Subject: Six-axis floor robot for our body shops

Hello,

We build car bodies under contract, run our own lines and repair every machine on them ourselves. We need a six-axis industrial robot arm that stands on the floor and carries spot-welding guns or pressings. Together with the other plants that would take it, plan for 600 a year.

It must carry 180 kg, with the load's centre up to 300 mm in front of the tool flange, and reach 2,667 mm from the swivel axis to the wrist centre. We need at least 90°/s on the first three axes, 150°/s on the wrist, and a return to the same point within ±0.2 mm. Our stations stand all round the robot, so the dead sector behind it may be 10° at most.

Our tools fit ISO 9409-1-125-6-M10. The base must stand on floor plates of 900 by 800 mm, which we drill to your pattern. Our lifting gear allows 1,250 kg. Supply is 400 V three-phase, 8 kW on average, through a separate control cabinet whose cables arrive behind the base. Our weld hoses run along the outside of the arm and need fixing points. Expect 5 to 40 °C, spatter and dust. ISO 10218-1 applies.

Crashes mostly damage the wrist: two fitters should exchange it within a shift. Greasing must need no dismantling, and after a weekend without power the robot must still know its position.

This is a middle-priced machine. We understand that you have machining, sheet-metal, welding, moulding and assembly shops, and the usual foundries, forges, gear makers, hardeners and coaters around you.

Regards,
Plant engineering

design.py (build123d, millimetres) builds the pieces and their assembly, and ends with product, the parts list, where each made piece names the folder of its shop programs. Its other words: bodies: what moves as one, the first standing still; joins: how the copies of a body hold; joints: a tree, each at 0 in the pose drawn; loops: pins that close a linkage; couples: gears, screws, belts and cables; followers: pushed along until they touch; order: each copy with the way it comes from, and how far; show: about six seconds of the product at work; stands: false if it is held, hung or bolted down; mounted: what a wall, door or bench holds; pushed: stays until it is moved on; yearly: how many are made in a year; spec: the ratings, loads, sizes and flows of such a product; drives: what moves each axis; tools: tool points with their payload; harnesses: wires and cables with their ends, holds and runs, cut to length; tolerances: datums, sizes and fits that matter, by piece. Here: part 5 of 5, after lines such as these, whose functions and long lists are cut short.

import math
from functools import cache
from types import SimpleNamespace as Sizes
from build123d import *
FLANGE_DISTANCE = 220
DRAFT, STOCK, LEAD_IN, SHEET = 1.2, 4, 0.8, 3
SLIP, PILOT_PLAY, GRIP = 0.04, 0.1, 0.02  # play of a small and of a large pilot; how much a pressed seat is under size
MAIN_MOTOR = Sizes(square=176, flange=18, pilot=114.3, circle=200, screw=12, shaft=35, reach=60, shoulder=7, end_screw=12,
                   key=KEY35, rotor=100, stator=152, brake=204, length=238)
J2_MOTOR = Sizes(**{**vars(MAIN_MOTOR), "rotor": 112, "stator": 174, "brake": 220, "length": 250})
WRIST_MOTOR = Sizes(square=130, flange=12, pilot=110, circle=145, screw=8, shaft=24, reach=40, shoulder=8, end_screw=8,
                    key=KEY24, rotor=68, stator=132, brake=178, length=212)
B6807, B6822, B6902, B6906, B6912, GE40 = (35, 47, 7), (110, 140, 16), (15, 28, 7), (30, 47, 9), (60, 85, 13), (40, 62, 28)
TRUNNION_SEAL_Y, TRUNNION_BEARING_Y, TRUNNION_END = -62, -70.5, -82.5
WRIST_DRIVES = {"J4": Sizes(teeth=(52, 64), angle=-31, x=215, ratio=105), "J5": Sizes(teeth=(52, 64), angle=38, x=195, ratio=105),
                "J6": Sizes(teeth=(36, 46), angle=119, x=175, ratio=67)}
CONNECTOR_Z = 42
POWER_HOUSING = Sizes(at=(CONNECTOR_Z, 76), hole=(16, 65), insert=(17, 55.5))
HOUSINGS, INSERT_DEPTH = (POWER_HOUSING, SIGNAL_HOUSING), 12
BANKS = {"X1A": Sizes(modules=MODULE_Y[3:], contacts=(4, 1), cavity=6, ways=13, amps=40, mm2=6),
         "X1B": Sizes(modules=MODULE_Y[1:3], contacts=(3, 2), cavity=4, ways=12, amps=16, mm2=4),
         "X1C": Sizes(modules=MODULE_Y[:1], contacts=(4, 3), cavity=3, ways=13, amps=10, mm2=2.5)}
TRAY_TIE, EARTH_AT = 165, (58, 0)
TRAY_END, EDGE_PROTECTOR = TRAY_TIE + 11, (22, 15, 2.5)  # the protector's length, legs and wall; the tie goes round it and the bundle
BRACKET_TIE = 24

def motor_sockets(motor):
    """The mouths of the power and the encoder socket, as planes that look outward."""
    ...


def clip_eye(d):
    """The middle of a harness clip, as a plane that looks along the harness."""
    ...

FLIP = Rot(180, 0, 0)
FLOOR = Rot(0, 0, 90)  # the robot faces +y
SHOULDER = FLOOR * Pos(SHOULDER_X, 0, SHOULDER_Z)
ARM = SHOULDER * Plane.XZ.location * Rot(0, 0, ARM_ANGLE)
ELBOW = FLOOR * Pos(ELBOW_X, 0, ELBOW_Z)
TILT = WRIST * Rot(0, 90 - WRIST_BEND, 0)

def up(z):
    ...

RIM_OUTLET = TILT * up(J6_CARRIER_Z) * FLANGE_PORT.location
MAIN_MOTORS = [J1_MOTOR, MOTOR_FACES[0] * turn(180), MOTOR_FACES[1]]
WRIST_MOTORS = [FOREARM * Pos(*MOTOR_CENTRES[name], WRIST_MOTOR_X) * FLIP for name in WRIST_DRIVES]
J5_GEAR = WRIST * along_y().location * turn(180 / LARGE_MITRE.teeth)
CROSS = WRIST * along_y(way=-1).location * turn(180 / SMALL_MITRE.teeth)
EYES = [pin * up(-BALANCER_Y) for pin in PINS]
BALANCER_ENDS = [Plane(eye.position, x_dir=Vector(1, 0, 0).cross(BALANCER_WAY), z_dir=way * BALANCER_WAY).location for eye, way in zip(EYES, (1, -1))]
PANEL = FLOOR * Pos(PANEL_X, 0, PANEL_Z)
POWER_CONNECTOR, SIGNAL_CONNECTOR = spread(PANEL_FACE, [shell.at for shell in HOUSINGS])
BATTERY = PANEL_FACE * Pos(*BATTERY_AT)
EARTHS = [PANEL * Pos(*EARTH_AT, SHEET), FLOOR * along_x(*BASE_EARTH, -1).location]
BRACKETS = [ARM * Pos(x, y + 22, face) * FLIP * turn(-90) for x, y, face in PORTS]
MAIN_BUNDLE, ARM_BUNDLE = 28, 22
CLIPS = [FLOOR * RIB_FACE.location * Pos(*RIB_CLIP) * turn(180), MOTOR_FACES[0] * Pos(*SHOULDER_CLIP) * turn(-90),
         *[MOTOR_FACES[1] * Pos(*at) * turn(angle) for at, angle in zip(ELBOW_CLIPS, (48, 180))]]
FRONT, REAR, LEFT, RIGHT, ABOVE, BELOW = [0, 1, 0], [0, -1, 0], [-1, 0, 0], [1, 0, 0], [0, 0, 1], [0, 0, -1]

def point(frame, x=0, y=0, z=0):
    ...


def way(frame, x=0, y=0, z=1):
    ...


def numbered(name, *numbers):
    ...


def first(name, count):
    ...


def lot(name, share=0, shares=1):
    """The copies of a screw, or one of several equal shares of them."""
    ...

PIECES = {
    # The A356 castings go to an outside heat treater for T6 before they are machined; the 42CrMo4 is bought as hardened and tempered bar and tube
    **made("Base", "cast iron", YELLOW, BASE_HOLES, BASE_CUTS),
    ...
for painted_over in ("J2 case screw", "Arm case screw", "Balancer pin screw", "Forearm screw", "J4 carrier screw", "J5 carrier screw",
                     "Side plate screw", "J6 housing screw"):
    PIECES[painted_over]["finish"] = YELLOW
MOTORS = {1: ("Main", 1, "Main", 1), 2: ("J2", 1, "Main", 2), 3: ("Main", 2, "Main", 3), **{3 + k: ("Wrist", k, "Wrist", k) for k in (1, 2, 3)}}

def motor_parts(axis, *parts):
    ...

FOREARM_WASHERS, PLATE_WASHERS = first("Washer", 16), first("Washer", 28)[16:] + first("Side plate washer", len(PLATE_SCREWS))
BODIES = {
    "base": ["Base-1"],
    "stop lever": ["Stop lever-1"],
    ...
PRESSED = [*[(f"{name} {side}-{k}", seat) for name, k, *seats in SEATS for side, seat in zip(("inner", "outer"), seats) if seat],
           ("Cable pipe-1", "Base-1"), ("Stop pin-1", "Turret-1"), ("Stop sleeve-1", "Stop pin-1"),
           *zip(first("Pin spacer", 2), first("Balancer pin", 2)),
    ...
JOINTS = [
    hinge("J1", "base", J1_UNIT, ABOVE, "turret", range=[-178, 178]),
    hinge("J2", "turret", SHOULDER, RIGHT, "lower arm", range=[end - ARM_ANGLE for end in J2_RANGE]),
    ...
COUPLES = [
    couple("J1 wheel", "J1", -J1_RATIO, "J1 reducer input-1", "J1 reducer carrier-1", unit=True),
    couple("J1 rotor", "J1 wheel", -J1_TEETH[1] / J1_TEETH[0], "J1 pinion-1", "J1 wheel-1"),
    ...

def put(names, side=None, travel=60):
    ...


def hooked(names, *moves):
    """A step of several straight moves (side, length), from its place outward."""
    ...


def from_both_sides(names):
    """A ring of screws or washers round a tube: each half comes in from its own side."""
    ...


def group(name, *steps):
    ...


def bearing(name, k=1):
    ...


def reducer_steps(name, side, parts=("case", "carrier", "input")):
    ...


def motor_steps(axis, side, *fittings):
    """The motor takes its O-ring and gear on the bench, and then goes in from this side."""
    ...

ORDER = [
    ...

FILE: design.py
    # The shaft seals go on over a fitting sleeve, which covers the shaft's end, keyseat and groove
    group("forearm", put("Forearm-1"), put("Forearm O-ring-1", REAR), put("Dowel-3", FRONT), put("Grease plug-3", LEFT), put("Outer shaft-1", FRONT, 700),
          put("Shaft seal-1", REAR, 90), put("Shaft seal-2", FRONT, 90), put("Outer shaft circlip-1", REAR, 80),
          put(bearing("Outer shaft bearing"), REAR, 80), put("Large circlip-1", REAR),
          hooked("Outer key-1", (LEFT, 5), (REAR, 60)), hooked("Outer key-2", (LEFT, 5), (FRONT, 60)), put("J4 wheel-1", REAR),
          group("J4 reducer", *reducer_steps("J4", REAR)), put("@J4 reducer", FRONT), put(lot("J4 case screw"), FRONT),
          group("middle shaft", put("Middle shaft-1"), put("Middle bush-1", FRONT, 100), put("Middle shaft circlip-1", REAR)),
          put("@middle shaft", REAR, 820), put(bearing("Middle shaft bearing"), REAR), put("J4 wheel circlip-1", REAR),
          hooked("Middle key-1", (LEFT, 4.5), (REAR, 40)), put("Middle key-2", LEFT, 20), put("J5 wheel-1", REAR),
          group("inner shaft", put("Inner shaft-1"), put("Inner bush-1", FRONT, 70), put("Inner shaft circlip-1", REAR)),
          put("@inner shaft", REAR, 880), put(bearing("Inner shaft bearing"), REAR), put("J5 wheel circlip-1", REAR),
          put(first("Inner key", 2), LEFT, 80), put("J6 wheel-1", REAR)),
    put("Dowel-9", FRONT), put("@forearm", FRONT, 140), *from_both_sides(FOREARM_WASHERS), *from_both_sides(lot("Forearm screw")),

    # The wrist is built and shimmed whole on the bench, and comes off again by its twelve screws
    group("wrist", put("Wrist body-1"), put("Dowel-4", REAR), put(["Dowel-5", "Grease plug-1"], LEFT), put("Grease plug-2", BELOW),
          put(bearing("Neck bearing"), FRONT, 180), put("Circlip-1", RIGHT), put("Circlip-2", RIGHT), put(bearing("Small bearing", 1), LEFT, 130),
          put("Large shim-1", FRONT, 170), hooked("Large mitre gear-1", (FRONT, 1), (LEFT, 130)),
          group("middle stub", put("Middle stub-1"), put(bearing("Middle stub bearing"), FRONT, 120)), put("@middle stub", REAR, 280),
          put("Mitre key-1", FRONT, 170),
          group("inner stub", put("Inner stub-1"), put(bearing("Inner stub bearing"), REAR), put("Small key-2", LEFT, 10), put("Coupling-1", REAR)),
          put("@inner stub", REAR, 300), put(bearing("Mitre bearing"), FRONT, 150), put("Small shim-1", FRONT, 150),
          hooked("Small key-1", (LEFT, 4), (FRONT, 150)), hooked("Small mitre gear-1", (FRONT, 25), (LEFT, 110)),
          hooked("Small shim-2", (FRONT, 20), (LEFT, 120)), hooked("Small mitre gear-2", (FRONT, 20), (LEFT, 120)),
          group("cross shaft", put("Cross shaft-1"), put(bearing("Small bearing", 2), RIGHT), put("Small shim-3", RIGHT),
                put("Small key-4", way(CROSS, 1, 0, 0), 10), put("Small mitre gear-3", RIGHT)),
          put("@cross shaft", RIGHT, 100), put("Small key-3", LEFT, 120), put("Sealing cap-2", FRONT),
          group("J5 reducer", *reducer_steps("J5", RIGHT), put("Large shim-2", RIGHT), hooked("Mitre key-2", (way(J5_GEAR, 1, 0, 0), 4), (RIGHT, 30)),
                put("Large mitre gear-2", RIGHT)),
          put("@J5 reducer", LEFT), put(lot("J5 case screw"), LEFT),
          group("tilting housing", put("Tilting housing-1"),
                group("leg shaft", put("Leg shaft-1"), put(bearing("Small bearing", 3), BELOW), put("Bearing sleeve-1", ABOVE, 120),
                      put(bearing("Small bearing", 4), ABOVE), put("Small shim-4", BELOW), put(numbered("Small key", 5, 6), FRONT, 10)),
                put("@leg shaft", ABOVE, 140), put("Circlip-3", ABOVE),
                hooked("Small mitre gear-4", (BELOW, 20), (RIGHT, 70)), put("Train gear-1", ABOVE), put(["Idler pin-1", *first("Dowel", 2)], ABOVE),
                group("idler", put("Idler gear-1"), put(bearing("Idler bearing"), BELOW), put("Circlip-4", BELOW)), put("@idler", ABOVE),
                put(bearing("Trunnion bearing"), LEFT, 200), put("Trunnion seal-1", LEFT, 200), put("Grease plug-13", BELOW),
                put(first("Side plate dowel", 2), LEFT),
                # The J6 housing is bedded in liquid gasket, which is no piece
                put("J6 housing-1", ABOVE), put([*lot("J6 housing screw"), "Grease plug-4", "Dowel-7"], ABOVE),
                group("J6 reducer", *reducer_steps("J6", BELOW), put("Train gear-2", BELOW)), put("@J6 reducer", ABOVE, 100),
                put(lot("J6 long case screw") + lot("J6 short case screw"), ABOVE, 80),
                group("tool flange", put("Tool flange-1"), put("Dowel-8", BELOW), put("Flange plug-1", ABOVE),
                      put("Rim plug-1", way(RIM_OUTLET))),
                put("@tool flange", ABOVE), put(lot("Tool flange screw"), ABOVE)),
          put("@tilting housing", RIGHT, 220), group("side plate", put("Side plate-1"), put("Dowel-6", RIGHT), put(numbered("Grease plug", 9, 10), LEFT)),
          put("@side plate", LEFT), put(PLATE_WASHERS, LEFT), put(lot("J5 carrier screw") + lot("Side plate screw"), LEFT),
          put("Cover gasket-1", RIGHT), put("Wrist cover-1", RIGHT), put(first("Cover screw", 6), RIGHT)),
    # The guide bushes keep the shafts' ends inside the cones of the sockets. First the middle key comes to its flared keyway, 8 mm
    # later the inner one; each shaft is turned by its wheel, through the open motor bores, until it slides in. No screw draws the wrist on.
    put("@wrist", FRONT, 120), *from_both_sides(lot("J4 carrier screw")),
    *[step for k, name in enumerate(WRIST_DRIVES, 1) for step in motor_steps(3 + k, REAR, f"{name} pinion-1", f"Pinion washer-{k}", f"Wrist pinion screw-{k}")],

    put(numbered("Grease plug", 5, 6, 7, 8), RIGHT), put(first("Hub cap", 2), RIGHT, 100), put(first("Hub cap screw", 6), RIGHT),
    put(first("Cap plug", 4), RIGHT),
    # The gas spring is pinned empty, and charged in place
    group("balancer", put([f"Balancer {part}-1" for part in ("rod", "guard", "wiper", "cylinder")]), put(bearing("Eye bearing", 1), RIGHT),
          put(bearing("Eye bearing", 2), RIGHT), put(first("Pin spacer", 2), LEFT)),
    put("@balancer", way(BALANCER_ENDS[0]), 800), put(first("Balancer pin", 2), RIGHT, 180), put(lot("Balancer pin screw"), RIGHT),

    group("panel", put("Connector panel-1"), put("Panel nut-1", BELOW), put(first("Connector nut", 16), FRONT), put("Earth screw-1", ABOVE),
          put("Edge protector-1", FRONT, 30),
          put(["Power connector-1", "Base connector-1", "Battery case-1"], REAR, 80), put(first("Connector screw", 12), REAR)),
    hooked("@panel", (ABOVE, 3.5), (REAR, 280)), put(lot("Panel screw"), REAR, 100),
    group("hatch", put("Board hatch-1"), put(first("Standoff", 4), REAR), put("Backup board-1", FRONT), put(first("Board screw", 4), FRONT)),
    put("@hatch", REAR, 100), put(first("Hatch screw", 4), REAR, 100),
    put([*first("Cable bracket", 2), *first("Harness clip", 3)], LEFT), put(lot("Clip screw")[1:], LEFT),
    put(first("Cell", 4), REAR, 160), put("Battery cap-1", REAR, 100), put(numbered("Connector screw", 13, 14), REAR, 100),
]


# Supplies, all from the control cabinet through the two base connectors:
#   X1, the power connector: six servo drives on a 560 V link and six brake outputs. The stop circuit cuts both, and the brakes close.
#       X1A, contacts of 40 A 830 V: U, V, W and earth of J1 and J3, 10 A (30 A peak), and of J2, 14 A (42 A).
#       X1B, contacts of 16 A 830 V: U, V, W and earth of J4 to J6, 4.5 A (12 A).
#       X1C, contacts of 10 A 250 V: the brakes, 24 V, 1.2 A and 0.8 A.
#   X2, the base connector: six encoder inputs, 5 V 0.15 A with a serial pair, which also reports the winding's temperature.
#   The battery, 6 V, keeps the turn counts through the backup board.
# Motors and brakes are fed by fine-stranded single cores, which bear 800 degrees of twist a metre each way, the encoders by thin screened
# torsion cables, which bear 340. Through J1 all hang loose and greased, with no cover or tie: 178 degrees on the 0.57 m along the axis ask 312.
# The motor plugs are wired 1 U, 2 V, earth in the third place, 4 and 5 brake, 6 W. Base and panel each have an earth wire
# to X1's frame, whose earth makes first: the base to the terminal for 4 to 10 mm2 beside X1A, the panel to that for 1 to 2.5 beside X1C.
def socket(name, frame, plug, **more):
    return {"on": name, "by": plug, "at": point(frame), "out": way(frame), "row": RIGHT, **more}


def bank_middle(name):
    return sum(BANKS[name].modules) / len(BANKS[name].modules)


def panel_end(name, frame, ways, y=0.0, **ratings):
    return socket("Connector panel-1", frame * Pos(0, y, -INSERT_DEPTH) * FLIP, f"heavy-duty {ways}", drawn=name, keyed="coding pins", **ratings)


def motor_ends(axis):
    motor = {"Main": MAIN_MOTOR, "J2": J2_MOTOR, "Wrist": WRIST_MOTOR}[MOTORS[axis][0]]
    power, encoder = [(MAIN_MOTORS + WRIST_MOTORS)[axis - 1] * mouth.location for mouth in motor_sockets(motor)]
    more = {"keyed": f"coded insert J{axis}", **({"exit": RIGHT, "row": ABOVE} if axis < 3 else {"exit": ABOVE} if axis == 3 else {})}
    return {f"M{axis}": socket(*motor_parts(axis, "brake" if axis < 4 else "encoder"), power, "M23 6" if axis < 4 else "M17 6", **more),
            f"E{axis}": socket(*motor_parts(axis, "encoder"), encoder, "M12 8", **more)}


def motor_wires(axis):
    size, amps, brake = (4, 14, 1.2) if axis == 2 else (2.5, 10, 1.2) if axis < 4 else (1, 4.5, 0.8)
    phase, coil = f"{size} mm2 flex 600 V", "0.75 mm2 flex"
    cores = [("U", f"{phase} black", amps), ("V", f"{phase} brown", amps), ("PE", f"{phase} green-yellow", 0),
             ("BRAKE_24V", f"{coil} white", brake), ("BRAKE_0V", f"{coil} blue", brake), ("W", f"{phase} grey", amps)]
    bank = "X1A" if axis < 4 else "X1B"
    contacts = {**{net: f"{bank}.{4 * ((axis - 1) % 3) + k}" for k, net in enumerate(("U", "V", "W", "PE"), 1)},
                "BRAKE_24V": f"X1C.{2 * axis - 1}", "BRAKE_0V": f"X1C.{2 * axis}"}
    return [[net if net == "PE" else f"J{axis}_{net}", contacts[net], f"M{axis}.{pin}", wire, load]
            for pin, (net, wire, load) in enumerate(cores, 1)]


def encoder_cable(axis):
    cores = [("5V", "red", 0.15), ("0V", "black", 0.15), ("DATA_A", "green", 0.02), ("DATA_B", "yellow", 0.02), ("BAT", "orange", 0.001), ("GND", "brown", 0.001)]
    return {"kind": "6x0.2 screened torsion robot cable, in twisted pairs", "d": 5.8, "from": "X2", "to": f"E{axis}",
            "cores": [[net if net == "GND" else f"J{axis}_{net}", str(6 * axis - 6 + pin), str(pin), colour, load]
                      for pin, (net, colour, load) in enumerate(cores, 1)]}


def clipped(name, frame, d):
    eye = frame * clip_eye(d).location
    return {"by": name, "at": point(eye), "along": way(eye)}


def sleeved(start, length, frame, places, end):
    return {"via": [start, length, *[point(frame, *p) for p in places], end], "cover": "braid"}


def branches(start, **lengths):
    """The last stretch to each plug; a motor's single cores lie in a sleeve."""
    return [{"via": [start, length, end], "cover": "sleeve"} if end[0] == "M" else [start, length, end] for end, length in lengths.items()]

def bank_runs(**lengths):
    """Each bank's cores lie in a sleeve, and are led to the tie high over the tray's edge."""
    return [{"via": [name, length, point(PANEL, TRAY_TIE / 2, (POWER_HOUSING.at[1] + bank_middle(name)) / 2, CONNECTOR_Z), "tray"], "cover": "sleeve"}
            for name, length in lengths.items()]


# The harness is laid before its clips, the panel and the hatch are screwed tight, not after
HARNESSES = [
    {"name": "Robot harness", "after": "Clip screw-8",
     "ends": {**{name: panel_end("Power connector-1", POWER_CONNECTOR, bank.ways, bank_middle(name), amps=bank.amps, mm2=bank.mm2)
                 for name, bank in BANKS.items()},
              "X2": panel_end("Base connector-1", SIGNAL_CONNECTOR, 40, amps=10, mm2=2.5),
              "backup": {"board": "Backup board-1", "ref": "J2"},
              "earth": {"on": "Earth screw-1", "by": "ring M6", "at": point(EARTHS[0]), "out": LEFT, "row": ABOVE},
              "frame": {"on": "Earth screw-2", "by": "ring M6", "at": point(EARTHS[1]), "out": LEFT, "row": REAR},
              **{name: end for axis in range(1, 7) for name, end in motor_ends(axis).items()}},
     "holds": {"tray": {"tie": "Edge protector-1", "at": point(PANEL, TRAY_TIE, 0, SHEET + EDGE_PROTECTOR[2] + 3 + MAIN_BUNDLE / 2), "along": FRONT},
               "rib": clipped("Large harness clip-1", CLIPS[0], MAIN_BUNDLE),
               **{name: clipped(f"Harness clip-{k}", CLIPS[k], ARM_BUNDLE) for k, name in enumerate(("shoulder", "under elbow", "elbow"), 1)},
               **{name: {"tie": f"Cable bracket-{k}", "at": point(frame, -ARM_BUNDLE / 2, 0, BRACKET_TIE), "along": LEFT}
                  for k, (name, frame) in enumerate(zip(("lower port", "upper port"), BRACKETS), 1)}},
     "runs": [*bank_runs(X1A=193, X1B=173, X1C=164), ["X2", 175, "tray"], ["backup", 160, "X2"], ["earth", 80, "X1C"], ["frame", 195, "X1A"],
              ["tray", 856, *[point(FLOOR, *p) for p in ((-150, 0, 50), (-60, 0, 53), (0, 0, 115), (0, 0, 360))], "rib"],
              *branches("rib", M1=335, E1=265, M2=430, E2=470),
              sleeved("rib", 420, FLOOR, [], "shoulder"),
              sleeved("shoulder", 755, SHOULDER, [(105, 70, 260), (0, 60, 355), (-210, 40, 310)], "lower port"),
              sleeved("lower port", 535, ARM, [(420, -112, 200), (560, -112, 250)], "upper port"),
              sleeved("upper port", 1020, ELBOW, [(390, 90, -160), (420, 230, -40), (320, 170, 30), (190, 40, -40)], "under elbow"),
              sleeved("under elbow", 330, ELBOW, [], "elbow"),
              *branches("elbow", M3=460, E3=435, M4=245, E4=270, M5=355, E5=395, M6=325, E6=370)],
     "cables": [encoder_cable(axis) for axis in range(1, 7)],
     "wires": [*[wire for axis in range(1, 7) for wire in motor_wires(axis)],
               ["PE", "X1C.PE", "earth.1", "2.5 mm2 green-yellow"], ["PE", "X1A.PE", "frame.1", "4 mm2 green-yellow"],
               *[[net, f"backup.{2 * axis - 1 + k}", f"X2.{6 * axis - 1 + k}", f"AWG24 {colour}", 0.001]
                 for axis in range(1, 7) for k, (net, colour) in enumerate(((f"J{axis}_BAT", "orange"), ("GND", "brown")))]]},
    {"name": "Battery lead", "after": "Hatch screw-4",
     "ends": {"battery": socket("Battery case-1", BATTERY * up(-61) * FLIP, "lead"), "backup": {"board": "Backup board-1", "ref": "J1"}},
     "runs": [["battery", 200, "backup"]],
     "wires": [["+6V", "battery.1", "backup.1", "AWG22 red", 0.01], ["GND", "battery.2", "backup.2", "AWG22 black", 0.01]]},
]


def drive(axis, rated, peak, speed, **more):
    return {"joint": f"J{axis}", "by": motor_parts(axis, "stator", "rotor"), "rated": rated, "peak": peak, "speed": speed, "brake": True, **more}


def pose(seconds, *angles):
    return {"move": {f"J{k}": value for k, value in enumerate(angles, 1)}, "seconds": seconds}


product = {
    "name": "Six-axis industrial robot arm, 180 kg payload",
    "yearly": 600,
    "pieces": PIECES,
    "bodies": BODIES,
    "joins": [*[[a, b, "press"] for a, b in PRESSED], ["Edge protector-1", "Connector panel-1", "clamp"]],
    "joints": JOINTS,
    "loops": [{"between": ["balancer cylinder", "lower arm"], "at": point(EYES[1]), "axis": RIGHT}],
    "couples": COUPLES,
    "followers": [{"joint": "stop lever", "between": ["Stop lever-1", "Stop sleeve-1"], "pushed": True}],
    # Rated is the lesser of the reducer's rating and what the motor gives through it at 85 % (98 % a gear pair); peak is the reducer's.
    # With 180 kg 0.3 m off the flange: at full reach J2 carries 10,050 N m, of which the gas spring (40 kN there) takes 7700;
    # stretched out over its back (28 kN) it leaves 6850 to the drive, the most anywhere. J3 carries 4330 at most.
    # The spring and J1's peak torque together tilt the J2 reducer by 14,500 N m; it bears 15,000.
    "drives": [drive(1, 3136, 7840, 120), drive(2, 6900, 17500, 105), drive(3, 4410, 11000, 110), drive(4, 1070, 2450, 170),
               drive(5, 1050, 1960, 170, **{"with": "J4"}), drive(6, 590, 1030, 260, **{"with": "J5"})],  # the J6 motor turns with J4 too
    "tools": [{"on": "Tool flange-1", "at": point(TILT, z=FLANGE_DISTANCE), "payload_kg": 180}],
    "tolerances": {"Wrist body": {"features": [{"at": [0, TRUNNION_BEARING_Y - 6, (B6912[0] - GRIP) / 2], "size": "h7"}]}},
    "harnesses": HARNESSES,
    "order": ORDER,
    "show": [pose(1.6, -40, -65, 45, 0, -160, 0), pose(0.7, -40, -85, 50, 0, -145, 90), pose(0.8, -20, -50, 55, 0, -185, 90),
             pose(1.4, 60, -70, 75, 90, -140, -90), pose(1.0, 60, -80, 95, 180, -60, -270), pose(1.8, 0, 0, 0, 0, 0, 0)],
    "stands": False,
    "mounted": ["Base-1"],
    "spec": {"grams": 1090000, "volts": 400, "watts": 8000, "mates": [["Tool flange-1", "PCD 125"]]},
}
